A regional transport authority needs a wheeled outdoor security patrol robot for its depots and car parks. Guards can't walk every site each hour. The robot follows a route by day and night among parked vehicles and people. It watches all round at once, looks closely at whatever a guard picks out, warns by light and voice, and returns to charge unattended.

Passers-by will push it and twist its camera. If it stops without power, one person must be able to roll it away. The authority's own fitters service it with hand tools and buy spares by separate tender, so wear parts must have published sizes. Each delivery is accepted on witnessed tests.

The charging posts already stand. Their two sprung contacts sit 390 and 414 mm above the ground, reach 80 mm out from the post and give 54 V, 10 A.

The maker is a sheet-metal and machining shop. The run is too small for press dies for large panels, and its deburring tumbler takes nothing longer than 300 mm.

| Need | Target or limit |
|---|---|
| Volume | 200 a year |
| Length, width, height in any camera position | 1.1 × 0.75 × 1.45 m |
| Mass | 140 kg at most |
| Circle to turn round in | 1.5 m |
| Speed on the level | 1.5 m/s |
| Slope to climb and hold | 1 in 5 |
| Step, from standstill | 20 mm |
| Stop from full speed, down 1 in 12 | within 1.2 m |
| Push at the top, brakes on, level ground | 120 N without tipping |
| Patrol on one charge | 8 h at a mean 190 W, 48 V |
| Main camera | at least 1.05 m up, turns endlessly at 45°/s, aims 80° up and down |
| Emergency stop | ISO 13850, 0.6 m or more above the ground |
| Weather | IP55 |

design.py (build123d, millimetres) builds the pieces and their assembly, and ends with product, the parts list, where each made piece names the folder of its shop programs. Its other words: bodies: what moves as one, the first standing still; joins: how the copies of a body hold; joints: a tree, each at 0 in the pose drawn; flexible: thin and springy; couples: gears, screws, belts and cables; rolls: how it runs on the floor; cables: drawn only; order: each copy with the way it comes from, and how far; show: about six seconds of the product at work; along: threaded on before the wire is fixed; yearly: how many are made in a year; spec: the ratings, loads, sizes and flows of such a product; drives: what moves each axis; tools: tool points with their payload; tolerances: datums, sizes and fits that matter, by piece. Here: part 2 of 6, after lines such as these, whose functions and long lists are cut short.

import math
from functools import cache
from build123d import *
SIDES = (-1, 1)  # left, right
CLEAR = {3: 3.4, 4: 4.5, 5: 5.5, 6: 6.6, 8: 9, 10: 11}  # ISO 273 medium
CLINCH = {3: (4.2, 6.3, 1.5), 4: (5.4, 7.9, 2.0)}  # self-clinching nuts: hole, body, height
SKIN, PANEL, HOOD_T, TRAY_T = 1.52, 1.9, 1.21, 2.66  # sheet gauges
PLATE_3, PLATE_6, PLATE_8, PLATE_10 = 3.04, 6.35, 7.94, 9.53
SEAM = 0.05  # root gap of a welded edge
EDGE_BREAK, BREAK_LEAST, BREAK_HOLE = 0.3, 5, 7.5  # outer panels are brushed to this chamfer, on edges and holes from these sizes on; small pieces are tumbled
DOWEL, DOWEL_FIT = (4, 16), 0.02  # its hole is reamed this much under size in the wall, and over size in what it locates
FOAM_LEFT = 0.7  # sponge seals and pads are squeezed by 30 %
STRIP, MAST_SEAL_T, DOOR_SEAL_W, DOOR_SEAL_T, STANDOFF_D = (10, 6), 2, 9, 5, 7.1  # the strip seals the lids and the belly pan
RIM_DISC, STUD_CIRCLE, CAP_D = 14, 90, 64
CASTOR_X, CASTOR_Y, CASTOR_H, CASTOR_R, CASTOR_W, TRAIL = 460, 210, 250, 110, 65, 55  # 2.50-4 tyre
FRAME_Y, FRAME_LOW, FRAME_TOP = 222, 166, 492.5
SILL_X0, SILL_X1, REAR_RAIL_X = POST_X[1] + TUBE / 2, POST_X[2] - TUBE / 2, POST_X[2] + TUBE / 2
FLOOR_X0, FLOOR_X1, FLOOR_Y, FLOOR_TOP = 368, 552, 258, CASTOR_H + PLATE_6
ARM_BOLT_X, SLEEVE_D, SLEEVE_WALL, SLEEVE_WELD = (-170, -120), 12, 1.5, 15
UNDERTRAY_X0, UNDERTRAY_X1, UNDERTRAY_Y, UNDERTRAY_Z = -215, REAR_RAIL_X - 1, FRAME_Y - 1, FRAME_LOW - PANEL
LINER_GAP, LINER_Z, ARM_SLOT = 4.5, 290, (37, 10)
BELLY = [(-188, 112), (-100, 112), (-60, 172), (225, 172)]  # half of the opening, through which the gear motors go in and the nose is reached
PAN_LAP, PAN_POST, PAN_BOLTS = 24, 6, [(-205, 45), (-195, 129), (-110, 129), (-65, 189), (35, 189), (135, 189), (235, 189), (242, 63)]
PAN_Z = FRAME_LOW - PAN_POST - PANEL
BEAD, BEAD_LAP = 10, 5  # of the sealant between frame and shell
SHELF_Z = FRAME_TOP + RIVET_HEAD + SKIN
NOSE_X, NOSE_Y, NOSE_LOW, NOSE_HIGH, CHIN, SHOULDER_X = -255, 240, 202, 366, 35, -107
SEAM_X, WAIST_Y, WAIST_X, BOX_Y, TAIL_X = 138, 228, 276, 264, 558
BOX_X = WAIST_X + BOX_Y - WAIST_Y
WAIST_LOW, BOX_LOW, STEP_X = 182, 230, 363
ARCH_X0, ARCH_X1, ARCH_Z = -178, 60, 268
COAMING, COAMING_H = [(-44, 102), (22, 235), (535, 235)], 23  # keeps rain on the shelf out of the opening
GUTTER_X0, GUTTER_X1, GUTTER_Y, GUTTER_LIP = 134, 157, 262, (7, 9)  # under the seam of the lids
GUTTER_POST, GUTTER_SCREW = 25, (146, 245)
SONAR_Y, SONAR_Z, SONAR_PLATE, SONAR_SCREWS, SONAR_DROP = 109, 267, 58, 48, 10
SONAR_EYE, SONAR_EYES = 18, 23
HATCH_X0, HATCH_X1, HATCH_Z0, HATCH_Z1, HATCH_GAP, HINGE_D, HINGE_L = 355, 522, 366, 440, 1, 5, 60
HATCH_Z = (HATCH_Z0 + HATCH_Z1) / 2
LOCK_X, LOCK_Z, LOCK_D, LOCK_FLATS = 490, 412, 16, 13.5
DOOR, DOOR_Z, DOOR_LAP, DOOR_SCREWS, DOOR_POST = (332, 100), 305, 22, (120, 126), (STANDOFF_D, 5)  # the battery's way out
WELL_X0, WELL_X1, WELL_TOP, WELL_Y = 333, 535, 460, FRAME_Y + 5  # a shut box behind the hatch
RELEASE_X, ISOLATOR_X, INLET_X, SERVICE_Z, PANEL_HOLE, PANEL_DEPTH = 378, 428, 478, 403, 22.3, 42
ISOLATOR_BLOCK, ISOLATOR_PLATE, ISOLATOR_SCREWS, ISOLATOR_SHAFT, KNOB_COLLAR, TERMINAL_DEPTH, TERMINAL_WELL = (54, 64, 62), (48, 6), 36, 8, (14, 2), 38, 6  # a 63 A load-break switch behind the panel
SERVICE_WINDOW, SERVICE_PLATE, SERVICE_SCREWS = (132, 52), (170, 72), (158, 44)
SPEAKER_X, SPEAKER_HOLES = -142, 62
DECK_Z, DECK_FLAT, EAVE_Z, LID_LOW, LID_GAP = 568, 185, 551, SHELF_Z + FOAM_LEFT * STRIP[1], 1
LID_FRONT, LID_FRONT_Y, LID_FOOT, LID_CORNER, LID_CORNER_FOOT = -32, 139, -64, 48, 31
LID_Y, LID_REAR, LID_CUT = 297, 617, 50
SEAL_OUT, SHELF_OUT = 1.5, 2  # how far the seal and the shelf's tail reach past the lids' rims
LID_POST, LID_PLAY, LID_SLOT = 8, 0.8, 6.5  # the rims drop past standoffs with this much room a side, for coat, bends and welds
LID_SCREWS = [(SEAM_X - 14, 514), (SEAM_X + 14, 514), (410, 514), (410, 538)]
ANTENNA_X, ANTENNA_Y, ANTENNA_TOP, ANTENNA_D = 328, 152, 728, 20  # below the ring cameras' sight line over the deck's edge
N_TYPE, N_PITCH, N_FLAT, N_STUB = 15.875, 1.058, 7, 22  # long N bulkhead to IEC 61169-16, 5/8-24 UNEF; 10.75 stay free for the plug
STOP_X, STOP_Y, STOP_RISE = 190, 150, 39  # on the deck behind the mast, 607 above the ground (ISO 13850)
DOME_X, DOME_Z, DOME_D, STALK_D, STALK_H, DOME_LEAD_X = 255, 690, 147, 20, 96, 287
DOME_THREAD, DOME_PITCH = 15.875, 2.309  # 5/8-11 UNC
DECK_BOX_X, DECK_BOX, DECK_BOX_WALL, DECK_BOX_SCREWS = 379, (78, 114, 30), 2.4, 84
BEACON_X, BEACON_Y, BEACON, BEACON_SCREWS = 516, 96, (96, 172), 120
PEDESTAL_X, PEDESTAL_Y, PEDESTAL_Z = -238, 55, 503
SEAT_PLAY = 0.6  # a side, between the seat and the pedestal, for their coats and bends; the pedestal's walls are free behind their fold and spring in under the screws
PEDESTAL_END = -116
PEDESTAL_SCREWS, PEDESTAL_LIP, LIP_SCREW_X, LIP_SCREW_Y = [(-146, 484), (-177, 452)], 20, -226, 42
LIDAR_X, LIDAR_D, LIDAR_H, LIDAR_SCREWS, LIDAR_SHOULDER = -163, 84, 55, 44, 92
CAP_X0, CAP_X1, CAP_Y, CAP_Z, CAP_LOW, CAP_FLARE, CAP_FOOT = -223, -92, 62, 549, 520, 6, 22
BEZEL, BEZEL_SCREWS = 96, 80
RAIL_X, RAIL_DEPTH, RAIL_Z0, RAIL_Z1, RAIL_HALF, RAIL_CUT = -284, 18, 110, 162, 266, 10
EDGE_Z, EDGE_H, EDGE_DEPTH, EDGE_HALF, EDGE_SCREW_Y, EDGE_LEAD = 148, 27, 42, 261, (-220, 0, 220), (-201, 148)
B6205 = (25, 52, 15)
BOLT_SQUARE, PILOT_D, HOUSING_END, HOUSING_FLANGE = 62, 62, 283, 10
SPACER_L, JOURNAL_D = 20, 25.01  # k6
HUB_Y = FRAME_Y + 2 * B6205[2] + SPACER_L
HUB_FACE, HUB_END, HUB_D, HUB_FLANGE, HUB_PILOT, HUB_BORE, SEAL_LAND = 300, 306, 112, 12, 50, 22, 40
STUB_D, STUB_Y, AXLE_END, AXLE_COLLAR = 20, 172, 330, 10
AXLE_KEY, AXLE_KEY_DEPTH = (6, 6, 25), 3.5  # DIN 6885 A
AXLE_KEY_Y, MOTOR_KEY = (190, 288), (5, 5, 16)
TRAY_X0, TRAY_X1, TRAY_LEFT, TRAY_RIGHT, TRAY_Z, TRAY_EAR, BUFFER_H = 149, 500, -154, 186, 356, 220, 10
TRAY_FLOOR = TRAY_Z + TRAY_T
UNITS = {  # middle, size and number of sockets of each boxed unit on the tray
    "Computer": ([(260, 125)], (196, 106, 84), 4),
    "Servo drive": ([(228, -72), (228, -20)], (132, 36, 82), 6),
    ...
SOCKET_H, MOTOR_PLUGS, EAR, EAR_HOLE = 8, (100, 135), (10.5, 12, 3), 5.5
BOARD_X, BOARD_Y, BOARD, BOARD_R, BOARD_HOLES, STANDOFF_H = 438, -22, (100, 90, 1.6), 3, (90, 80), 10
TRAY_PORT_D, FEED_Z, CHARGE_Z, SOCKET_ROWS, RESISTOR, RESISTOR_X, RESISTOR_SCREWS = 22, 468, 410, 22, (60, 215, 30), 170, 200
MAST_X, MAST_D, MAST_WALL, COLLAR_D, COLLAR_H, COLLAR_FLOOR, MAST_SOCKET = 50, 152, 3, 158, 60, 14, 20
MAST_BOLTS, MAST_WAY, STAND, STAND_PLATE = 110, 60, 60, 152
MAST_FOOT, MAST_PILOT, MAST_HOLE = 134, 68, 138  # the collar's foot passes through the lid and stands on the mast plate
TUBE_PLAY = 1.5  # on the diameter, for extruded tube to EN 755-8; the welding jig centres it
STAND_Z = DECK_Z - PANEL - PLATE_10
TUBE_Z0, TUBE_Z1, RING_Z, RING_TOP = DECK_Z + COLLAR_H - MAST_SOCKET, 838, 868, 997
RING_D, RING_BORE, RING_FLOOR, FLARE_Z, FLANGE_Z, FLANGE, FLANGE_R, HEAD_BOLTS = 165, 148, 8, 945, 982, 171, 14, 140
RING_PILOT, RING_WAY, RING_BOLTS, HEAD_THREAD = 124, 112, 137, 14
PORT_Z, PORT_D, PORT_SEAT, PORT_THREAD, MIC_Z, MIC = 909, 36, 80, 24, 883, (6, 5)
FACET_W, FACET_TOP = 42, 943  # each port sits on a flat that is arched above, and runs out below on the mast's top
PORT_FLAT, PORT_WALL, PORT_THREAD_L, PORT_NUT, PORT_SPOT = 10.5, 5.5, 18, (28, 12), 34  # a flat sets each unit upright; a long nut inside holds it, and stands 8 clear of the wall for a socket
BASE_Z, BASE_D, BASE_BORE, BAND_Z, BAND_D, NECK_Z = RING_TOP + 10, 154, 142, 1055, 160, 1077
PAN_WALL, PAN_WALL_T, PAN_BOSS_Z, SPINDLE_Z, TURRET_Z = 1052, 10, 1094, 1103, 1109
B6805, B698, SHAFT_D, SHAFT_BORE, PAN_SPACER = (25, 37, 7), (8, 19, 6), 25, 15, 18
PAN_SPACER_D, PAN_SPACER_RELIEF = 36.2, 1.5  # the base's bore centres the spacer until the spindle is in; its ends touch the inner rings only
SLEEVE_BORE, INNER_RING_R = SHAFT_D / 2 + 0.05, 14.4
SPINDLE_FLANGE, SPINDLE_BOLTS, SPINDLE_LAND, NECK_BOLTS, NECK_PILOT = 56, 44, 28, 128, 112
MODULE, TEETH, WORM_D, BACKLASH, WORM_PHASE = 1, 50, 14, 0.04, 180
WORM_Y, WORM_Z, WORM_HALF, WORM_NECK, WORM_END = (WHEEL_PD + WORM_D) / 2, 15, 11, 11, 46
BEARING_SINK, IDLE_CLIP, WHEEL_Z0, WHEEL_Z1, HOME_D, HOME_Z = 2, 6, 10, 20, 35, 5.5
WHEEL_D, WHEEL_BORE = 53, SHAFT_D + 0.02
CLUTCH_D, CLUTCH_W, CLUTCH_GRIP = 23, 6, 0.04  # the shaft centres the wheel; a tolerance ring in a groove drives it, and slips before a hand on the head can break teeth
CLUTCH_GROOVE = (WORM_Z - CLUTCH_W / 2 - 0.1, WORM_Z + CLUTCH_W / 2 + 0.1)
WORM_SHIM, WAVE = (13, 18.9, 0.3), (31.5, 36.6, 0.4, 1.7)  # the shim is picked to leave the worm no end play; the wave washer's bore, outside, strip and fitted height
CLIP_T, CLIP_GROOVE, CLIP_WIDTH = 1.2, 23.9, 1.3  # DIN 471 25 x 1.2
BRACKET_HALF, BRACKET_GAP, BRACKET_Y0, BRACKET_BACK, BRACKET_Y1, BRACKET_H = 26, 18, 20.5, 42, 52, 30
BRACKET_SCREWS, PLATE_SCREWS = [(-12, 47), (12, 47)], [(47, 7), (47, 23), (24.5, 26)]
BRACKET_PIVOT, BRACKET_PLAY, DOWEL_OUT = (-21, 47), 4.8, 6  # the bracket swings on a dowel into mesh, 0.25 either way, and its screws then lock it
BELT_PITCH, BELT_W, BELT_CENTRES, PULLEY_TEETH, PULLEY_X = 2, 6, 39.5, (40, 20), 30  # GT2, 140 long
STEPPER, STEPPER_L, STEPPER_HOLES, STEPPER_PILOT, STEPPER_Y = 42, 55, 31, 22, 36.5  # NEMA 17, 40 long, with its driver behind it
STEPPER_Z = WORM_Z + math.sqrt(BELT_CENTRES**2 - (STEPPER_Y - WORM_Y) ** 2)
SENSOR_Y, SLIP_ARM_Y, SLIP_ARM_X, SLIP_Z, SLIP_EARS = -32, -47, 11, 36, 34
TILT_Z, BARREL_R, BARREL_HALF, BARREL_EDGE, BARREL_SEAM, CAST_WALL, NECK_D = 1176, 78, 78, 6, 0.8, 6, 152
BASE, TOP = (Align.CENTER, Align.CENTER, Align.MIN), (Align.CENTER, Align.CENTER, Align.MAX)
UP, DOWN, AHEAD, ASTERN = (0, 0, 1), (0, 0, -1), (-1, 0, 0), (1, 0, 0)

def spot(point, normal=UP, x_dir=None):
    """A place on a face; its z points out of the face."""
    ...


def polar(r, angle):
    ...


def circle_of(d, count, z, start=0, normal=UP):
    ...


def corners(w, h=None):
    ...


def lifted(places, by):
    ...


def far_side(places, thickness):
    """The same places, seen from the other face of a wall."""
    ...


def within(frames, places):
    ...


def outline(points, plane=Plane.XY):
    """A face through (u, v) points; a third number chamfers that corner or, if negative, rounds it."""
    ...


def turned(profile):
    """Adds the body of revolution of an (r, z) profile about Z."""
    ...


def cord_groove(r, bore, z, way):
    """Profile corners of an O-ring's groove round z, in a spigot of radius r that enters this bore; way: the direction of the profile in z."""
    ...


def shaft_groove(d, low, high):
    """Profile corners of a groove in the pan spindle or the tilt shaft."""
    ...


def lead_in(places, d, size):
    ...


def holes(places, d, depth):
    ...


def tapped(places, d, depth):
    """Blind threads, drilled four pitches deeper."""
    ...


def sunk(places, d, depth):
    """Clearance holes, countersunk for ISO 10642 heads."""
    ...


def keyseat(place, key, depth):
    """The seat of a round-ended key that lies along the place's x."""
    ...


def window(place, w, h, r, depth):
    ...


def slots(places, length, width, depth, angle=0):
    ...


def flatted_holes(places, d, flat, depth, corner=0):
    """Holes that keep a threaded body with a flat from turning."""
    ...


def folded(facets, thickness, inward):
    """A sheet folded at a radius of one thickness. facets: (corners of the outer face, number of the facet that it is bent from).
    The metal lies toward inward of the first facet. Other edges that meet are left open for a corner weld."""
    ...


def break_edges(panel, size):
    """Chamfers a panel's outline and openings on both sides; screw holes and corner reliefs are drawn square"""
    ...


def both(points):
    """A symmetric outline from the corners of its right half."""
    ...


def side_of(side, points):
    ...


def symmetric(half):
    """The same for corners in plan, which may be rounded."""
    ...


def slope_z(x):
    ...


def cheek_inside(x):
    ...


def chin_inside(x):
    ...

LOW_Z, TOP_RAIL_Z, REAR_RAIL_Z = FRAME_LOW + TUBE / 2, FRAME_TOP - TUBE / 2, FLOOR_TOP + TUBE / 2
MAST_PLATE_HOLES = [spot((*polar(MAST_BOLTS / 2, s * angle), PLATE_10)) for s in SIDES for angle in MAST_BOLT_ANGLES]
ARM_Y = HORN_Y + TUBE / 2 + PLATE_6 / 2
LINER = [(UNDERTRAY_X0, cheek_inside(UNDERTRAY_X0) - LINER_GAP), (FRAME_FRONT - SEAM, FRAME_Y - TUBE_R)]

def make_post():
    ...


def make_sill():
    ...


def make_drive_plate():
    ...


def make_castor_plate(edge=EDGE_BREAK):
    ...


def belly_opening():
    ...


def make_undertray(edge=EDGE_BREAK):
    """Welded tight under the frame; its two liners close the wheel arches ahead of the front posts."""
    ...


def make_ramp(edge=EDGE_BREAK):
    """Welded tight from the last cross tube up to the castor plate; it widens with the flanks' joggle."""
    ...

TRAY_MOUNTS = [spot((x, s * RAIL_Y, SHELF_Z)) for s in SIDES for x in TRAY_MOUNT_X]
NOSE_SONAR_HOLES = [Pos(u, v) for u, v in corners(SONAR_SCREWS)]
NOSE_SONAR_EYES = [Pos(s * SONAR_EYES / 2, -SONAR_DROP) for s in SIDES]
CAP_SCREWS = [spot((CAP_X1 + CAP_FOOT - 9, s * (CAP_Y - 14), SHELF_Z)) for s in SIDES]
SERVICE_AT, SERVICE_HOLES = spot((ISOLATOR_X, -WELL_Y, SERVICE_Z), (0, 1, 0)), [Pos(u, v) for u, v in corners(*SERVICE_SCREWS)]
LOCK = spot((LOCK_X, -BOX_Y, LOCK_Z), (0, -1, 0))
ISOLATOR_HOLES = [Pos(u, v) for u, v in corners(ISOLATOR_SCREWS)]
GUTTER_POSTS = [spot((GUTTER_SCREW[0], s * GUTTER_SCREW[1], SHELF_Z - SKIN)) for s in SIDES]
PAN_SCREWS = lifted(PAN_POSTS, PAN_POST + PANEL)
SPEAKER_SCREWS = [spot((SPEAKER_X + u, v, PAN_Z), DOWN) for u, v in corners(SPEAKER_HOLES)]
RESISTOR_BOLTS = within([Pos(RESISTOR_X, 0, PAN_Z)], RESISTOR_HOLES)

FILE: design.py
def make_service_well():  # welded all round; it drains over the hatch's sill
    ring = [(WELL_X0, HATCH_Z0 - SKIN), (WELL_X1, HATCH_Z0 - SKIN), (WELL_X1, WELL_TOP), (WELL_X0, WELL_TOP)]
    back, mouth = [[(x, -y, z) for x, z in ring] for y in (WELL_Y, BOX_Y - SKIN - SEAM)]
    with BuildPart() as well:
        add(folded([(back, None), *[([back[k - 1], back[k], mouth[k], mouth[k - 1]], 0) for k in range(4)]], SKIN, (0, -1, 0)))
        window(SERVICE_AT, *SERVICE_WINDOW, 3, SKIN)
        holes(within([SERVICE_AT], SERVICE_HOLES), DOOR_POST[0], SKIN)
    return well.part


def make_service_panel():  # it carries brake release, isolator and charging socket, and seats like the battery door
    with BuildPart() as panel:
        with BuildSketch():
            RectangleRounded(*SERVICE_PLATE, 5)
        extrude(amount=SKIN)
        holes(lifted(SERVICE_HOLES, SKIN), CLEAR[4], SKIN)
        holes([Pos(x - ISOLATOR_X, 0, SKIN) for x in (RELEASE_X, INLET_X)], PANEL_HOLE, SKIN)
        holes([Pos(0, 0, SKIN)], ISOLATOR_SHAFT + 4, SKIN)
        holes(lifted(ISOLATOR_HOLES, SKIN), CLEAR[4], SKIN)
    return panel.part


def make_coaming():  # one half, turned over for the other
    plan = [(COAMING[0][0], SEAM), *COAMING, (COAMING[-1][0], SEAM)]
    facets = [([(*a, -COAMING_H / 2), (*b, -COAMING_H / 2), (*b, COAMING_H / 2), (*a, COAMING_H / 2)], k - 1 if k else None) for k, (a, b) in enumerate(zip(plan, plan[1:]))]
    with BuildPart() as coaming:
        add(folded(facets, SKIN, ASTERN))
    return coaming.part


def make_gutter():  # it spills at the shelf's drains, its web props the rear lid, and it comes off for the mast's screws
    low = SHELF_Z - SKIN + GUTTER_POST
    front, rear = (GUTTER_X0, GUTTER_Y, low), (GUTTER_X1, GUTTER_Y, low)
    web = [(GUTTER_X1, y, deck_z(y) - PANEL - 0.5) for y in (GUTTER_Y, DECK_FLAT)]
    with BuildPart() as gutter:
        add(folded([(both([front, rear]), None), (both([front, (GUTTER_X0 - GUTTER_LIP[0], GUTTER_Y, low + GUTTER_LIP[1])]), 0), (both([rear, *web]), 0)], SKIN, UP))
        holes(lifted(GUTTER_POSTS, GUTTER_POST + SKIN), CLEAR[4], SKIN)
    return gutter.part


def make_hatch():
    front, rear = HATCH_X0 + HINGE_D / 2 + HATCH_GAP / 2, HATCH_X1 - HATCH_GAP
    with BuildPart() as hatch:
        with BuildSketch(Plane.XZ.offset(BOX_Y)):
            with Locations(((front + rear) / 2, HATCH_Z)):
                RectangleRounded(rear - front, HATCH_Z1 - HATCH_Z0 - 2 * HATCH_GAP, 2)
        extrude(amount=-SKIN)
        with BuildSketch(Plane(LOCK)):
            Circle(LOCK_D / 2 + 0.15)
            Rectangle(2 * LOCK_D, LOCK_FLATS + 0.3, mode=Mode.INTERSECT)
        extrude(amount=-SKIN, mode=Mode.SUBTRACT)
    return hatch.part


def make_hatch_stop():
    with BuildPart() as stop:
        with BuildSketch():
            RectangleRounded(70, 18, 2)
        extrude(amount=SKIN)
    return stop.part


def make_sonar_plate():
    with BuildPart() as plate:
        with BuildSketch():
            RectangleRounded(SONAR_PLATE, SONAR_PLATE, 3)
        extrude(amount=SKIN)
        holes(lifted(NOSE_SONAR_HOLES, SKIN), CLEAR[3], SKIN)
        holes(lifted(NOSE_SONAR_EYES, SKIN), SONAR_EYE + 1, SKIN)
    return plate.part


def make_belly_pan(edge=EDGE_BREAK):  # flat, so that it comes off with the robot on its wheels; it seats on standoffs, which set the squeeze of its seal
    with BuildPart() as pan:
        with BuildSketch(Plane.XY.offset(PAN_Z)) as plan:
            offset(outline(symmetric(BELLY)), PAN_LAP, kind=Kind.INTERSECTION)
            fillet(plan.vertices(), 10)
        extrude(amount=PANEL)
        holes(PAN_SCREWS + SPEAKER_SCREWS + RESISTOR_BOLTS, CLEAR[4], PANEL)
        slots([spot((SPEAKER_X, 8 * k, PAN_Z), DOWN) for k in range(-3, 4)], 46, 4, PANEL)
        break_edges(pan.part, edge)
    return pan.part


def make_pan_gasket():
    with BuildPart() as strip:
        with BuildSketch():
            offset(belly_opening(), STRIP[0])
            add(belly_opening(), mode=Mode.SUBTRACT)
        extrude(amount=STRIP[1])
    return strip.part


def make_body_sealant():  # one closed bead between frame and shell, gunned in on a backing cord after the shell is screwed on
    lip, toe, tail = NOSE_X + CHIN, UNDERTRAY_X0 + BEAD_LAP, TAIL_X - SKIN
    chin = [(toe, UNDERTRAY_Z), (UNDERTRAY_X0, UNDERTRAY_Z), (lip, NOSE_LOW - CHIN), *[(x, chin_inside(x)) for x in (lip + SKIN / math.sqrt(2), lip - SKIN)]]
    over = [(lip - BEAD_LAP, chin_inside(lip - BEAD_LAP)), (ARCH_X0 - BEAD_LAP, ARCH_Z + BEAD), (ARCH_X1 + BEAD, ARCH_Z + BEAD), (ARCH_X1 + BEAD, WAIST_LOW + BEAD), (WAIST_X, WAIST_LOW + BEAD), (FLOOR_X0 - BEAD_LAP, CASTOR_H + BEAD_LAP), (tail, CASTOR_H + BEAD_LAP)]
    under = [(tail, CASTOR_H), (FLOOR_X0 + BEAD_LAP, CASTOR_H), (WAIST_X, WAIST_LOW), (ARCH_X1, WAIST_LOW), (ARCH_X1, ARCH_Z), (ARCH_X0, ARCH_Z), (toe, WAIST_LOW + BEAD)]
    joggle, ahead, tuck = SKIN * math.tan(math.pi / 8), lip - BEAD, SKIN
    skin = [(ahead, cheek_inside(ahead)), (SEAM_X, WAIST_Y - SKIN), (WAIST_X + joggle, WAIST_Y - SKIN, -2 * SKIN), (BOX_X + joggle, BOX_Y - SKIN, -SKIN), (tail, BOX_Y - SKIN)]
    frame = [(ahead, LINER[0][1]), (UNDERTRAY_X0, LINER[0][1] - tuck), LINER[1], (LINER[1][0], FRAME_Y - tuck), (REAR_RAIL_X + BEAD_LAP - tuck, FRAME_Y - tuck), (REAR_RAIL_X + FLOOR_Y - FRAME_Y, FLOOR_Y - BEAD_LAP), (FLOOR_X1 - BEAD_LAP, FLOOR_Y - BEAD_LAP)]
    with BuildPart() as bead:
        extrude(outline(chin + over + under, Plane.XZ), amount=BOX_Y, both=True)
        extrude(outline(symmetric(skin) + symmetric(frame)[::-1]), amount=SHELF_Z, mode=Mode.INTERSECT)
        extrude(outline([*chin, (toe, chin[-1][1])], Plane.XZ), amount=cheek_inside(toe), both=True)
        with Locations(*[(UNDERTRAY_X0, s * ARM_Y, UNDERTRAY_Z) for s in SIDES]):
            Box(*ARM_SLOT, PANEL, align=(Align.MIN, Align.CENTER, Align.MIN))
        for name, piece in (("Undertray", make_undertray(edge=0)), ("Post", make_post()), ("Drive plate", make_drive_plate()), ("Sill", make_sill()), ("Ramp", make_ramp(edge=0)), ("Castor plate", make_castor_plate(edge=0)), ("Bumper arm", make_bumper_arm())):
            add(copies(name, piece), mode=Mode.SUBTRACT)
    return bead.part


# ---- Lids ----

LID_HOLES = [spot((x, s * LID_Y, z), (0, s, 0)) for s in SIDES for x, z in LID_SCREWS]  # level slots: the screws hold the rims down on the seal
ANTENNAS = [spot((ANTENNA_X, s * ANTENNA_Y, DECK_Z)) for s in SIDES]
BEACONS = [spot((BEACON_X, s * BEACON_Y, DECK_Z)) for s in SIDES]
BEACON_HOLES = [Pos(0, s * BEACON_SCREWS / 2) for s in SIDES]
STALK, DOME_LEAD, DECK_BOX_AT = spot((DOME_X, 0, DECK_Z)), spot((DOME_LEAD_X, 0, DECK_Z)), spot((DECK_BOX_X, 0, DECK_Z))
STOP_BUTTON = spot((STOP_X, STOP_Y, DECK_Z))
DECK_BOX_HOLES = [Pos(0, s * DECK_BOX_SCREWS / 2) for s in SIDES]
INERTIAL_HOLES = [Pos(0, s * 16) for s in SIDES]
MAST = Pos(MAST_X, 0, 0)
LID_BRACKETS, LID_BRACKET_END, LID_BRACKET_H = [LID_SCREWS[:2], LID_SCREWS[2:]], 12, 51
LID_BRACKET_Y = LID_Y - PANEL - LID_PLAY - LID_POST + SKIN
LID_SWEEP = (LID_CORNER - LID_FRONT) / (LID_Y - LID_FRONT_Y)
LID_FOOT_Y = LID_Y - (LID_CORNER_FOOT - LID_FOOT) / LID_SWEEP


def deck_z(y):
    return DECK_Z - max(y - DECK_FLAT, 0) * (DECK_Z - EAVE_Z) / (LID_Y - DECK_FLAT)


def make_front_lid(edge=EDGE_BREAK):
    brow, crease = (LID_FRONT, LID_FRONT_Y, DECK_Z), (LID_FRONT + LID_SWEEP * (DECK_FLAT - LID_FRONT_Y), DECK_FLAT, DECK_Z)
    eave = (LID_CORNER_FOOT + (LID_CORNER - LID_CORNER_FOOT) * (EAVE_Z - LID_LOW) / (DECK_Z - LID_LOW), LID_Y, EAVE_Z)
    corner, foot = (LID_CORNER_FOOT, LID_Y, LID_LOW), Vector(LID_FOOT, LID_FOOT_Y, LID_LOW)
    foot = tuple(foot + (Vector(brow) - foot).normalized() * PANEL / 4)  # the slanted rims are cut short, as their inner edges dip into the seal
    rear = [(SEAM_X - LID_GAP / 2, y, z) for y, z in ((DECK_FLAT, DECK_Z), (LID_Y, EAVE_Z), (LID_Y, LID_LOW))]
    facets = [(both([brow, crease, rear[0]]), None), (both([brow, foot]), 0)]
    for s in SIDES:
        facets += [(side_of(s, [crease, eave, rear[1], rear[0]]), 0), (side_of(s, [eave, corner, rear[2], rear[1]]), len(facets)), (side_of(s, [brow, foot, corner, eave, crease]), 1)]
    with BuildPart() as lid:
        add(folded(facets, PANEL, DOWN))
        slots([hole for hole in LID_HOLES if hole.position.X < SEAM_X], LID_SLOT, CLEAR[4], PANEL)
        holes([MAST * Pos(0, 0, DECK_Z)], MAST_HOLE, PANEL)
        break_edges(lid.part, edge)
    return lid.part


def make_rear_lid(edge=EDGE_BREAK):
    front = [(SEAM_X + LID_GAP / 2, y, z) for y, z in ((DECK_FLAT, DECK_Z), (LID_Y, EAVE_Z), (LID_Y, LID_LOW))]
    y = LID_Y - LID_CUT
    crease, stern, stern_foot = (LID_REAR, DECK_FLAT, DECK_Z), (LID_REAR, y, deck_z(y)), (LID_REAR, y, LID_LOW)
    eave, eave_foot = (LID_REAR - LID_CUT, LID_Y, EAVE_Z), (LID_REAR - LID_CUT, LID_Y, LID_LOW)
    facets = [(both([front[0], crease]), None), (both([crease, stern, stern_foot]), 0)]
    for s in SIDES:
        facets += [(side_of(s, [front[0], front[1], eave, stern, crease]), 0), (side_of(s, [front[1], front[2], eave_foot, eave]), len(facets)), (side_of(s, [eave, eave_foot, stern_foot, stern]), len(facets) + 1)]
    with BuildPart() as lid:
        add(folded(facets, PANEL, DOWN))
        slots([hole for hole in LID_HOLES if hole.position.X > SEAM_X], LID_SLOT, CLEAR[4], PANEL)
        flatted_holes(ANTENNAS, N_TYPE, N_FLAT, PANEL)
        holes([STOP_BUTTON], PANEL_HOLE, PANEL)
        holes([STALK], CLEAR[8], PANEL)
        holes([DOME_LEAD], 10, PANEL)
        holes(within(BEACONS, BEACON_HOLES) + within([DECK_BOX_AT], DECK_BOX_HOLES + INERTIAL_HOLES), CLEAR[4], PANEL)
        holes([*BEACONS, DECK_BOX_AT], 12, PANEL)
        break_edges(lid.part, edge)
    return lid.part


def make_lid_seal():  # an unbroken sponge strip on the flat of the shelf, under the rims of both lids
    rim = outline(symmetric([(LID_FOOT, LID_FOOT_Y), (LID_CORNER_FOOT, LID_Y), (LID_REAR - LID_CUT, LID_Y), (LID_REAR, LID_Y - LID_CUT)]))
    with BuildPart() as strip:
        with BuildSketch(Plane.XY.offset(SHELF_Z)):
            offset(rim, SEAL_OUT, kind=Kind.INTERSECTION)
            offset(rim, SEAL_OUT - STRIP[0], kind=Kind.INTERSECTION, mode=Mode.SUBTRACT)
        extrude(amount=STRIP[1])
    return strip.part


def make_lid_doubler():  # under the aerials and the stalk, which clamp it to the lid
    bar, end, tongue = 24, ANTENNA_Y + 24, 26
    half = [(DOME_X - 20, tongue, -8), (ANTENNA_X - bar, tongue, -12), (ANTENNA_X - bar, end, -8), (ANTENNA_X + bar, end, -8)]
    with BuildPart() as doubler:
        extrude(outline([*half, *[(x, -y, r) for x, y, r in half[::-1]]], Plane.XY.offset(DECK_Z - PANEL)), amount=PLATE_6, dir=DOWN)
        flatted_holes(ANTENNAS, N_TYPE + 0.2, N_FLAT + 0.1, PANEL + PLATE_6)
        holes([STALK], CLEAR[8], PANEL + PLATE_6)
        holes([DOME_LEAD], 24, PANEL + PLATE_6)
    return doubler.part


def lid_bracket(screws):
    """An angle on the shelf inside the seal, with standoffs that reach over it to the lid's rim; x is centred on its screws."""
    middle, height = sum(x for x, _ in screws) / 2, LID_BRACKET_H
    half = max(x for x, _ in screws) - middle + LID_BRACKET_END
    heel = [(-half, 0, 0), (half, 0, 0)]
    add(folded([([*heel, (half, 0, height), (-half, 0, height)], None), ([*heel, (half, -22, 0), (-half, -22, 0)], 0)], SKIN, (0, -1, 0)))
    holes([spot((x - middle, 0, z - SHELF_Z), (0, 1, 0)) for x, z in screws], STANDOFF_D, SKIN)


def make_seam_bracket():  # it also stops a jet that comes through the seam of the rims
    with BuildPart() as bracket:
        lid_bracket(LID_BRACKETS[0])
    return bracket.part


def make_lid_bracket():
    with BuildPart() as bracket:
        lid_bracket(LID_BRACKETS[1])
    return bracket.part


STALK_PROFILE = [(0, 0), (STALK_D / 2, 0, 0.5), (STALK_D / 2, STALK_H, 0.5), (6.3, STALK_H), (6.3, STALK_H + 5), (DOME_THREAD / 2, STALK_H + 5), (DOME_THREAD / 2, STALK_H + 18, 1.6), (0, STALK_H + 18)]


def make_dome_stalk():
    with BuildPart() as stalk:
        turned(STALK_PROFILE)
        tapped([spot((0, 0, 0), DOWN)], 8, 17)
    return stalk.part


def deck_box_form(wall, mode):
    w, l, h = DECK_BOX
    with BuildSketch(Plane.XY.offset(2)) as foot:
        RectangleRounded(w - 2 * wall, l - 2 * wall, 8 - wall)
    with BuildSketch(Plane.XY.offset(h - wall)) as roof:
        RectangleRounded(w - 10 - 2 * wall, l - 10 - 2 * wall, 8 - wall)
    extrude(foot.sketch, amount=-2, mode=mode)
    form = loft([foot.sketch, roof.sketch], mode=Mode.PRIVATE)
    add(form.fillet(3.5 - wall, form.edges().group_by(Axis.Z)[-1]), mode=mode)


def make_deck_box():
    with BuildPart() as box:
        deck_box_form(0, Mode.ADD)
        deck_box_form(DECK_BOX_WALL, Mode.SUBTRACT)
        with Locations(*DECK_BOX_HOLES):
            Cone(4.4, 4.7, DECK_BOX[2] - 1, align=BASE)
            Cone(2.3, 2, DECK_BOX[2] - DECK_BOX_WALL, align=BASE, mode=Mode.SUBTRACT)
        holes(far_side(DECK_BOX_HOLES, 0), 5, 9)
    return box.part


# ---- Lidar pedestal ----

WALL_HOLES = [spot((x, s * PEDESTAL_Y, z), (0, s, 0)) for s in SIDES for x, z in PEDESTAL_SCREWS]
LIP_HOLES = [spot((LIP_SCREW_X, s * LIP_SCREW_Y, PEDESTAL_Z + SKIN)) for s in SIDES]
PEDESTAL_HOLES, SEAT_HOLES = WALL_HOLES + LIP_HOLES, lifted(WALL_HOLES, -SKIN - SEAT_PLAY) + lifted(LIP_HOLES, -SKIN)
LIDAR_HOLES = [spot((LIDAR_X + u, v, PEDESTAL_Z)) for u, v in corners(LIDAR_SCREWS)]
BEZEL_HOLES = [Pos(u, v) for u, v in corners(BEZEL_SCREWS)]
BEZEL_AT = Pos(LIDAR_X, 0, CAP_Z)


def make_lidar_seat():
    front, y = PEDESTAL_X + 2.2 * SKIN, PEDESTAL_Y - SKIN - SEAT_PLAY
    top = [(front, y, PEDESTAL_Z), (PEDESTAL_END, y, PEDESTAL_Z)]
    wall = [*top, (PEDESTAL_END, y, slope_z(PEDESTAL_END) + SEAM), (front, y, slope_z(front) + SEAM)]
    with BuildPart() as seat:
        add(folded([(both(top), None), (both(wall[1:3]), 0), *[(side_of(s, wall), 0) for s in SIDES]], SKIN, DOWN))
        holes(SEAT_HOLES, CLINCH[4][0], SKIN)
        holes(LIDAR_HOLES, CLEAR[4], SKIN)
        holes([Pos(LIDAR_X, 0, PEDESTAL_Z)], 20, SKIN)
    return seat.part


def make_pedestal():
    """Its lip lies on the lidar seat."""
    edge = [(PEDESTAL_X, PEDESTAL_Y, slope_z(PEDESTAL_X + 2 * SKIN) + 0.5), (PEDESTAL_X, PEDESTAL_Y, PEDESTAL_Z + SKIN)]
    lip = (PEDESTAL_X + PEDESTAL_LIP, *edge[1][1:])
    wall = [*edge, lip, (lip[0] + 6, PEDESTAL_Y, PEDESTAL_Z), (PEDESTAL_END, PEDESTAL_Y, PEDESTAL_Z), (PEDESTAL_END, PEDESTAL_Y, slope_z(PEDESTAL_END) + 0.5), (PEDESTAL_X + 2 * SKIN, *edge[0][1:])]
    with BuildPart() as pedestal:
        add(folded([(both(edge), None), (both([edge[1], lip]), 0), *[(side_of(s, wall), 0) for s in SIDES]], SKIN, ASTERN))
        holes(PEDESTAL_HOLES, CLEAR[4], SKIN)
    return pedestal.part


def make_lidar_cap():
    brow, chin = (CAP_X0, CAP_Y, CAP_Z), (CAP_X0 - CAP_FLARE, CAP_Y, CAP_LOW)
    nape, waist, heel = (CAP_X1, CAP_Y, CAP_Z), (CAP_X1, CAP_Y, CAP_LOW), (CAP_X1, CAP_Y, SHELF_Z + SKIN)
    facets = [(both([brow, nape]), None), (both([brow, chin]), 0), (both([nape, waist, heel]), 0), (both([heel, (CAP_X1 + CAP_FOOT, *heel[1:])]), 2)]
    with BuildPart() as cap:
        add(folded(facets + [(side_of(s, [brow, nape, waist, chin]), 0) for s in SIDES], SKIN, DOWN))
        holes([BEZEL_AT], LIDAR_D + 2, SKIN)
        holes(within([BEZEL_AT], BEZEL_HOLES), CLINCH[3][0], SKIN)
        holes(lifted(CAP_SCREWS, SKIN), CLEAR[4], SKIN)
    return cap.part


def make_lidar_bezel():
    with BuildPart() as bezel:
        with BuildSketch():
            RectangleRounded(BEZEL, BEZEL, 8)
        extrude(amount=3)
        Cone(BEZEL / 2 - 0.5, LIDAR_D / 2 + 3.5, 8, align=BASE)
        holes([Pos(0, 0, 8)], LIDAR_D + 1, 8)
        holes(lifted(BEZEL_HOLES, 3), 3.6, 3)
    return bezel.part


# ---- Bumper ----

EDGE_SCREWS = [spot((RAIL_X + PLATE_3, y, EDGE_Z - 4), ASTERN) for y in EDGE_SCREW_Y]
ARM_HOLES = [spot((x, -PLATE_6 / 2, LOW_Z), (0, -1, 0)) for x in ARM_BOLT_X]


def make_bumper_rail(edge=EDGE_BREAK):
    web = [(RAIL_X, RAIL_HALF, z) for z in (RAIL_Z0, RAIL_Z1)]
    flanges = [[(x, y, z), (x + RAIL_DEPTH - RAIL_CUT, y, z), (x + RAIL_DEPTH, y - RAIL_CUT, z)] for x, y, z in web]
    with BuildPart() as rail:
        add(folded([(both(web), None), *[(both(flange), 0) for flange in flanges]], PLATE_3, ASTERN))
        holes(EDGE_SCREWS, CLEAR[5], PLATE_3)
        holes([spot((RAIL_X + PLATE_3, EDGE_LEAD[1], EDGE_Z - 4), ASTERN)], 8, PLATE_3)
        break_edges(rail.part, edge)
    return rail.part


def make_bumper_arm():
    tip, end = RAIL_X + PLATE_3, ARM_BOLT_X[1] + 15
    points = [(end, LOW_Z - 13, -3), (end, LOW_Z + 13, -3), (-198, LOW_Z + 13, -15), (-226, 146, -35), (tip, 146), (tip, 122), (-212, 122, -55), (-184, LOW_Z - 13, -6)]
    with BuildPart() as arm:
        extrude(outline(points, Plane.XZ), amount=PLATE_6 / 2, both=True)
        holes(ARM_HOLES, CLEAR[8], PLATE_6)
    return arm.part


# ---- Electronics tray ----

def ear_holes(w, l):
    return [(s * (w / 2 + EAR_HOLE), -s * (l - EAR[1]) / 2) for s in SIDES]


def sockets_of(name):
    """The sockets on top of a unit, in two rows from eight on."""
    _, (w, _, h), count = UNITS[name]
    rows = 1 if count < 8 else 2
    return [((k - (count // rows - 1) / 2) * (w - 10) * rows / count, (row - (rows - 1) / 2) * SOCKET_ROWS, h) for row in range(rows) for k in range(count // rows)]


UNIT_NUTS = [spot((x + u, y + v, TRAY_FLOOR)) for places, size, _ in UNITS.values() for x, y in places for u, v in ear_holes(*size[:2])]
BOARD_POSTS = [spot((BOARD_X + u, BOARD_Y + v, TRAY_FLOOR)) for u, v in corners(*BOARD_HOLES)]
TRAY_PORTS = [spot((x, TRAY_LEFT, z), (0, -1, 0)) for x, z in ((RELEASE_X, SERVICE_Z), (ISOLATOR_X, FEED_Z), (INLET_X, CHARGE_Z))]

def make_electronics_tray():
    top = SHELF_Z + BUFFER_H
    path = [(-TRAY_EAR, top), (TRAY_LEFT, top), (TRAY_LEFT, TRAY_Z), (TRAY_RIGHT, TRAY_Z), (TRAY_RIGHT, top), (TRAY_EAR, top)]
    facets = [([(TRAY_X0, *a), (TRAY_X1, *a), (TRAY_X1, *b), (TRAY_X0, *b)], k - 1 if k else None) for k, (a, b) in enumerate(zip(path, path[1:]))]
    with BuildPart() as tray:
        add(folded(facets, TRAY_T, UP))
        holes(lifted(TRAY_MOUNTS, BUFFER_H + TRAY_T), CLEAR[6], TRAY_T)
        holes(UNIT_NUTS, CLINCH[4][0], TRAY_T)
        holes(BOARD_POSTS, CLINCH[3][0], TRAY_T)
        holes(TRAY_PORTS, TRAY_PORT_D, TRAY_T)
    return tray.part


def make_chassis_board():
    with BuildPart() as board:
        with BuildSketch():
            RectangleRounded(*BOARD[:2], BOARD_R)
            with Locations(*corners(*BOARD_HOLES)):
                Circle(1.6, mode=Mode.SUBTRACT)
        extrude(amount=BOARD[2])
    return board.part


# ---- Wheel drive; z runs outward along the axle from the robot's middle ----

AXLE_SEAT = B6205[1] / 2  # H7: only the inner rings are pressed, and the circlip leaves the outer ones 0.15 to float
HOUSING_PROFILE = [
    (22, FRAME_Y - 11, 0.5), (PILOT_D / 2 - 0.02, FRAME_Y - 11, 1), (PILOT_D / 2 - 0.02, FRAME_Y), (54, FRAME_Y, 0.5), (54, FRAME_Y + HOUSING_FLANGE, 0.5), (33, FRAME_Y + HOUSING_FLANGE, -2),
    (33, HOUSING_END, 1), (AXLE_SEAT, HOUSING_END, 1), (AXLE_SEAT, HUB_Y + 2.15), (27.5, HUB_Y + 2.15), (27.5, HUB_Y), (AXLE_SEAT, HUB_Y), (AXLE_SEAT, FRAME_Y), (22, FRAME_Y),
]  # DIN 472 groove 55 x 2.15
HOUSING_BOLTS = [spot((u, v, FRAME_Y + HOUSING_FLANGE)) for u, v in corners(BOLT_SQUARE)]
AXLE_PROFILE = [
    (0, STUB_Y), (STUB_D / 2 - 0.01, STUB_Y, 1), (STUB_D / 2 - 0.01, FRAME_Y - AXLE_COLLAR), (15.5, FRAME_Y - AXLE_COLLAR, 0.5), (15.5, FRAME_Y, 0.5), (JOURNAL_D / 2, FRAME_Y), (JOURNAL_D / 2, HUB_Y - 0.5, 0.8),
    (HUB_BORE / 2 - 0.01, HUB_Y - 0.5), (HUB_BORE / 2 - 0.01, HUB_END - 2, 0.8), (6.5, HUB_END - 2), (6.5, HUB_END + 2), (8, HUB_END + 2), (8, AXLE_END, 1.4), (0, AXLE_END),
]
AXLE_KEYS = [spot((0, d / 2, z), (0, 1, 0), UP) for d, z in zip((STUB_D, HUB_BORE), AXLE_KEY_Y)]
SPACER_PROFILE = [(12.6, 0, 0.3), (16, 0, 0.3), (16, SPACER_L, 0.3), (12.6, SPACER_L, 0.3)]
HUB_PROFILE = [
    (HUB_BORE / 2, HUB_Y, 0.5), (16.5, HUB_Y, 0.3), (16.5, HUB_Y + 2.5), (SEAL_LAND / 2, HUB_Y + 2.5, 1), (SEAL_LAND / 2, HUB_FACE - HUB_FLANGE, -2), (HUB_D / 2, HUB_FACE - HUB_FLANGE, 0.5), (HUB_D / 2, HUB_FACE, 0.5),
    (HUB_PILOT / 2 - 0.05, HUB_FACE), (HUB_PILOT / 2 - 0.05, HUB_END, 1), (HUB_BORE / 2, HUB_END, 0.5),
]
STUDS = circle_of(STUD_CIRCLE, 4, HUB_FACE)
HUB_KEYWAY = HUB_BORE / 2 + 2.8


def make_bearing_housing():
    with BuildPart() as housing:
        turned(HOUSING_PROFILE)
        holes(HOUSING_BOLTS, CLEAR[8], HOUSING_FLANGE)
    return housing.part


def make_axle():
    with BuildPart() as axle:
        turned(AXLE_PROFILE)
        for place in AXLE_KEYS:
            keyseat(place, AXLE_KEY, AXLE_KEY_DEPTH)
    return axle.part


def make_axle_spacer():
    with BuildPart() as spacer:
        turned(SPACER_PROFILE)
    return spacer.part


def make_wheel_hub():
    with BuildPart() as hub:
        turned(HUB_PROFILE)
        holes(STUDS, 10, HUB_FLANGE)
        with Locations((0, HUB_KEYWAY / 2, HUB_Y)):
            Box(AXLE_KEY[0], HUB_KEYWAY, HUB_END - HUB_Y, align=BASE, mode=Mode.SUBTRACT)
    return hub.part


# ---- Mast; z is the height above the floor ----

MAST_SEAT, COLLAR_LOW = STAND_Z + PLATE_10, DECK_Z + FOAM_LEFT * MAST_SEAL_T
TUBE_SOCKET, TUBE_SPIGOT = (MAST_D + TUBE_PLAY) / 2, (MAST_D - TUBE_PLAY) / 2 - MAST_WALL
COLLAR_PROFILE = [
    (MAST_WAY / 2, MAST_SEAT - 4, 1), (MAST_PILOT / 2, MAST_SEAT - 4, 1), (MAST_PILOT / 2, MAST_SEAT), (MAST_FOOT / 2, MAST_SEAT, 0.5), (MAST_FOOT / 2, COLLAR_LOW), (COLLAR_D / 2, COLLAR_LOW, 0.5),
    (COLLAR_D / 2, DECK_Z + COLLAR_H, 0.5), (TUBE_SOCKET, DECK_Z + COLLAR_H, 0.5), (TUBE_SOCKET, TUBE_Z0),
    (MAST_D / 2 - MAST_WALL, TUBE_Z0), (MAST_D / 2 - MAST_WALL, DECK_Z + COLLAR_FLOOR, -2), (MAST_WAY / 2, DECK_Z + COLLAR_FLOOR, 1),
]
COLLAR_THREADS = far_side(within([Pos(0, 0, STAND_Z)], MAST_PLATE_HOLES), 0)
MAST_TOP_PROFILE = [
    (69, TUBE_Z1 - 8, 0.5), (TUBE_SPIGOT, TUBE_Z1 - 8, 1), (TUBE_SPIGOT, TUBE_Z1), (MAST_D / 2, TUBE_Z1), (RING_D / 2, RING_Z - 12), (RING_D / 2, RING_Z, 0.6),
    (RING_PILOT / 2, RING_Z, 0.5), (RING_PILOT / 2, RING_Z - 18), (69, RING_Z - 25),
]
RING_SCREWS = circle_of(RING_BOLTS, 4, RING_Z, 22.5)
PORTS = [spot((*polar(PORT_SEAT, 45 * k), PORT_Z), (*polar(1, 45 * k), 0), UP) for k in range(8)]
HEAD_SCREWS = [spot((u, v, RING_TOP)) for u, v in corners(HEAD_BOLTS)]
MIC_AT, PORT_CORNER = spot((-PORT_SEAT, 0, MIC_Z), AHEAD), 3.5
FACET_L, FACET_CUT = FACET_TOP - TUBE_Z1 + FACET_W / 2, 4
FACETS = within(PORTS, [Pos(FACET_TOP - PORT_Z - FACET_L / 2, 0, FACET_CUT)])
DRAFT = math.tan(math.radians(1))


def make_mast_collar():
    with BuildPart() as collar:
        turned(COLLAR_PROFILE)
        holes(COLLAR_THREADS, 8, DECK_Z + COLLAR_FLOOR - MAST_SEAT)
    return collar.part


def make_mast_seal():  # between the collar and the lid
    with BuildPart() as gasket:
        with BuildSketch():
            Circle(COLLAR_D / 2 - 1)
            Circle(MAST_HOLE / 2, mode=Mode.SUBTRACT)
        extrude(amount=MAST_SEAL_T)
    return gasket.part


def make_mast_tube():
    with BuildPart() as tube:
        with BuildSketch():
            Circle(MAST_D / 2)
            Circle(MAST_D / 2 - MAST_WALL, mode=Mode.SUBTRACT)
        extrude(amount=TUBE_Z1 - TUBE_Z0)
    return tube.part


def make_mast_top():
    with BuildPart() as top:
        turned(MAST_TOP_PROFILE)
        slots(FACETS, FACET_L, FACET_W, FACET_CUT)
        tapped(RING_SCREWS, 5, 11)
    return top.part


def flange_square(z, way=1):
    """The edge of the ring's flange, or of the head's above it (way -1); both are drafted away from their joint."""
    half = FLANGE / 2 + way * DRAFT * (z - RING_TOP)
    return outline([(u * half, v * half, -FLANGE_R) for u, v in ((1, -1), (1, 1), (-1, 1), (-1, -1))], Plane.XY.offset(z)).outer_wire()


def ring_form(low, high):
    """The outside of the camera ring as cast, between two heights: a round wall that flares into the square flange."""
    r = RING_D / 2 + DRAFT * (FLARE_Z - RING_Z)
    with Locations((0, 0, low)):
        Cone(RING_D / 2 + DRAFT * (low - RING_Z), r, FLARE_Z - low, align=BASE)
    angles = [-45 + 90 * k + a for k in range(4) for a in (-10, 10)]
    arcs = [Edge.make_circle(r, Plane.XY.offset(FLARE_Z), a, b) for a, b in zip(angles, angles[1:] + [angles[0] + 360])]
    add(Solid.make_loft([Wire(arcs), flange_square(FLANGE_Z)], ruled=True))
    add(Solid.make_loft([flange_square(FLANGE_Z), flange_square(high)], ruled=True))


def make_ring_shell():
    with BuildPart() as ring:
        ring_form(RING_Z, RING_TOP)
        with Locations((0, 0, RING_Z)):
            Cylinder(RING_PILOT / 2 - 0.05, 3, align=TOP)
        holes([Pos(0, 0, RING_TOP)], RING_BORE, RING_TOP - RING_Z - RING_FLOOR)
        lead_in([Pos(0, 0, RING_TOP)], RING_BORE, 1)
        holes([Pos(0, 0, RING_Z + RING_FLOOR)], RING_WAY, RING_FLOOR + 3)
        holes(lifted(RING_SCREWS, RING_FLOOR), CLEAR[5], RING_FLOOR)
        slots(FACETS, FACET_L, FACET_W, FACET_CUT)
        flatted_holes(PORTS, PORT_THREAD, PORT_FLAT, PORT_WALL, PORT_CORNER)
        holes(lifted(PORTS, -PORT_WALL), PORT_SPOT, 4)
        holes(lifted([MIC_AT], 1), MIC[0] + 0.1, 12)
        tapped(HEAD_SCREWS, 8, HEAD_THREAD)
    return ring.part


# ---- Pan axis; z is the height above the floor ----

PAN_SEAT = PAN_WALL + BEARING_SINK
PAN_CLIP_Z = PAN_SEAT + 2 * B6805[2] + PAN_SPACER
PAN_DRIVE = Pos(0, 0, PAN_WALL) * Rot(180, 0, 0)
SEAT_R = B6805[1] / 2
BASE_CORD_Z, NECK_CORD_Z, CHEEK_CORD_Z = RING_TOP - 3, NECK_Z + 3, -2.6
FLANGE_SWING = 117  # just outside the corners of the square flange
BASE_PROFILE = [
    (BASE_BORE / 2, RING_TOP - 6.5, 0.5), (RING_BORE / 2 - 0.1, RING_TOP - 6.5, 1), *cord_groove(RING_BORE / 2 - 0.1, RING_BORE, BASE_CORD_Z, 1),
    (RING_BORE / 2 - 0.1, RING_TOP), (FLANGE_SWING, RING_TOP), (FLANGE_SWING, BASE_Z), (BASE_D / 2, BASE_Z, -2), (BASE_D / 2, BAND_Z - 1, 0.5), (74, BAND_Z - 1), (74, PAN_WALL + PAN_WALL_T, 1),
    (25, PAN_WALL + PAN_WALL_T, -2), (25, PAN_BOSS_Z, 0.5), (SEAT_R, PAN_BOSS_Z, 0.5), (SEAT_R, PAN_CLIP_Z + 1.6), (19.5, PAN_CLIP_Z + 1.6), (19.5, PAN_CLIP_Z), (SEAT_R, PAN_CLIP_Z),
    (SEAT_R, PAN_SEAT), (16.5, PAN_SEAT), (16.5, PAN_WALL), (BASE_BORE / 2, PAN_WALL, -0.8),
]  # DIN 472 groove 39 x 1.6
BRACKET_HOLES = [Pos(x, y) for x, y in BRACKET_SCREWS]
SENSOR_HOLE, PIVOT, BASE_BOLTS = Pos(0, SENSOR_Y), Pos(*BRACKET_PIVOT), lifted(HEAD_SCREWS, BASE_Z - RING_TOP)
SLIP_ARM_HOLES = [Pos(s * SLIP_ARM_X, SLIP_ARM_Y - 9) for s in SIDES]
BASE_BRACKET_SCREWS = within([PAN_DRIVE], far_side(BRACKET_HOLES, PAN_WALL_T))
BASE_THREADS = within([PAN_DRIVE], [SENSOR_HOLE, *SLIP_ARM_HOLES])
PAN_SPACER_PROFILE = [
    (SLEEVE_BORE, 0, 0.5), (INNER_RING_R, 0, 0.2), (INNER_RING_R, PAN_SPACER_RELIEF), (PAN_SPACER_D / 2, PAN_SPACER_RELIEF, 0.5),
    (PAN_SPACER_D / 2, PAN_SPACER - PAN_SPACER_RELIEF, 0.5), (INNER_RING_R, PAN_SPACER - PAN_SPACER_RELIEF), (INNER_RING_R, PAN_SPACER, 0.2), (SLEEVE_BORE, PAN_SPACER, 0.5),
]
SPINDLE_CLIP, SPINDLE_CLUTCH = PAN_WALL - WHEEL_Z1, [PAN_WALL - z for z in CLUTCH_GROOVE[::-1]]
SPINDLE_PROFILE = [
    (SHAFT_BORE / 2, SPINDLE_CLIP - 6, 0.5), (SHAFT_D / 2, SPINDLE_CLIP - 6, 1), *shaft_groove(CLIP_GROOVE, SPINDLE_CLIP - CLIP_WIDTH, SPINDLE_CLIP), *shaft_groove(CLUTCH_D, *SPINDLE_CLUTCH),
    (SHAFT_D / 2, PAN_CLIP_Z), (SPINDLE_LAND / 2, PAN_CLIP_Z, 0.4), (SPINDLE_LAND / 2, SPINDLE_Z - 8), (SPINDLE_FLANGE / 2 - 0.02, SPINDLE_Z - 8, 0.5), (SPINDLE_FLANGE / 2 - 0.02, SPINDLE_Z, 1), (SHAFT_BORE / 2, SPINDLE_Z, 1),
]
SPINDLE_THREADS = circle_of(SPINDLE_BOLTS, 4, SPINDLE_Z, 45)
PAN_PLATE_PROFILE = [
    (75, BAND_Z, 0.5), (BAND_D / 2, BAND_Z, 0.8), (BAND_D / 2, NECK_Z - 7), (NECK_D / 2 + 0.5, NECK_Z), (NECK_PILOT / 2 - 0.05, NECK_Z),
    *cord_groove(NECK_PILOT / 2 - 0.05, NECK_PILOT, NECK_CORD_Z, 1), (NECK_PILOT / 2 - 0.05, NECK_Z + 6, 0.8), (33, NECK_Z + 6, -3),
    (33, TURRET_Z, 1), (12, TURRET_Z, 1), (12, SPINDLE_Z, 0.5), (SPINDLE_FLANGE / 2, SPINDLE_Z), (SPINDLE_FLANGE / 2, NECK_Z - 10, 1), (75, NECK_Z - 10),
]
NECK_SCREWS = circle_of(NECK_BOLTS, 4, NECK_Z - 10, 0, DOWN)
ACCESS_HOLES = circle_of(NECK_BOLTS, 4, PAN_WALL + PAN_WALL_T)


def make_pan_base():
    with BuildPart() as base:
        turned(BASE_PROFILE)
        add(Solid.make_loft([flange_square(z, -1) for z in (RING_TOP - 10, PAN_BOSS_Z + 1)], ruled=True), mode=Mode.INTERSECT)
        holes(BASE_BOLTS, CLEAR[8], BASE_Z - RING_TOP)
        holes(BASE_BRACKET_SCREWS, BRACKET_PLAY, PAN_WALL_T)
        holes([PAN_DRIVE * PIVOT], DOWEL[0] - DOWEL_FIT, PAN_WALL_T)
        holes(BASE_THREADS, 3, PAN_WALL_T)
        holes(ACCESS_HOLES, 12, PAN_WALL_T + 2)  # for the neck screws and their driver
    return base.part


def make_pan_spacer():
    """Between the inner rings: it takes the force that presses the spindle in down to the lower ring, past the balls."""
    with BuildPart() as spacer:
        turned(PAN_SPACER_PROFILE)
    return spacer.part


def make_pan_spindle():
    with BuildPart() as spindle:
        turned(SPINDLE_PROFILE)
        holes(SPINDLE_THREADS, 5, 8)
    return spindle.part


def make_pan_plate():
    with BuildPart() as plate:
        turned(PAN_PLATE_PROFILE)
        holes(lifted(SPINDLE_THREADS, TURRET_Z - SPINDLE_Z), CLEAR[5], TURRET_Z - SPINDLE_Z)
        sunk(NECK_SCREWS, 5, 10)
    return plate.part


def make_slip_ring_arm():
    path = [(SLIP_ARM_Y - 17, 0), (SLIP_ARM_Y + SKIN, 0), (SLIP_ARM_Y + SKIN, SLIP_Z - SKIN), (12, SLIP_Z - SKIN)]
    halves = (17, 17, 23, 23)
    facets = [([(-halves[k], *a), (halves[k], *a), (halves[k + 1], *b), (-halves[k + 1], *b)], k - 1 if k else None) for k, (a, b) in enumerate(zip(path, path[1:]))]
    with BuildPart() as arm:
        add(folded(facets, SKIN, UP))
        holes(lifted(SLIP_ARM_HOLES, SKIN), CLEAR[3], SKIN)
        holes([Pos(0, 0, SLIP_Z)], 16, SKIN)
        holes([Pos(s * SLIP_EARS / 2, 0, SLIP_Z) for s in SIDES], CLINCH[3][0], SKIN)
    return arm.part


# ---- Worm drive of pan and tilt ----

WHEEL_PROFILE = [(WHEEL_BORE / 2, WHEEL_Z0, 0.3), (WHEEL_D / 2, WHEEL_Z0), (WHEEL_D / 2, WHEEL_Z1), (WHEEL_BORE / 2, WHEEL_Z1, 0.3)]
IDLE_SINK = BEARING_SINK - WAVE[3]
WHEEL_SPACER_PROFILE = [(SLEEVE_BORE, 0, 0.2), (INNER_RING_R, 0, 0.2), (INNER_RING_R, IDLE_CLIP + IDLE_SINK, 0.2), (SLEEVE_BORE, IDLE_CLIP + IDLE_SINK, 0.2)]
HOME_PROFILE = [(SLEEVE_BORE, -BEARING_SINK, 0.3), (INNER_RING_R, -BEARING_SINK, 0.3), (INNER_RING_R, 1), (HOME_D / 2, 1, 0.3), (HOME_D / 2, WHEEL_Z0, 0.3), (SLEEVE_BORE, WHEEL_Z0, 0.3)]
MAGNET, MAGNET_DEPTH, HOME_SET = spot((0, -HOME_D / 2, HOME_Z), (0, -1, 0)), 2.2, spot((HOME_D / 2, 0, HOME_Z), ASTERN)
WORM_SEATS = (-BRACKET_GAP - B698[2], BRACKET_HALF - B698[2])
WORM_PROFILE = [
    (0, WORM_SEATS[0] - 0.5), (B698[0] / 2, WORM_SEATS[0] - 0.5, 0.4), (B698[0] / 2, -BRACKET_GAP), (WORM_NECK / 2, -BRACKET_GAP, 0.2), (WORM_NECK / 2, -WORM_HALF), (WORM_D / 2 + MODULE, -WORM_HALF, 1.5), (WORM_D / 2 + MODULE, WORM_HALF, 1.5),
    (WORM_NECK / 2, WORM_HALF), (WORM_NECK / 2, WORM_SEATS[1], 0.2), (B698[0] / 2, WORM_SEATS[1]), (B698[0] / 2, WORM_END, 0.5), (0, WORM_END),
]
WORM_ROOT = WORM_D / 2 - 1.25 * MODULE
WORM_FLAT = spot((B698[0] / 2 - 0.5, 0, PULLEY_X + 3.5), ASTERN)
WORM_AXIS, STEPPER_AXIS = spot((0, WORM_Y, WORM_Z), ASTERN), spot((BRACKET_HALF, STEPPER_Y, STEPPER_Z), ASTERN)
PLATE_HOLES = [spot((BRACKET_HALF, y, z), ASTERN) for y, z in PLATE_SCREWS]
STEPPER_SCREWS = [STEPPER_AXIS * Pos(u, v, PLATE_3) for u, v in corners(STEPPER_HOLES)]
FLANK = math.tan(math.radians(20))
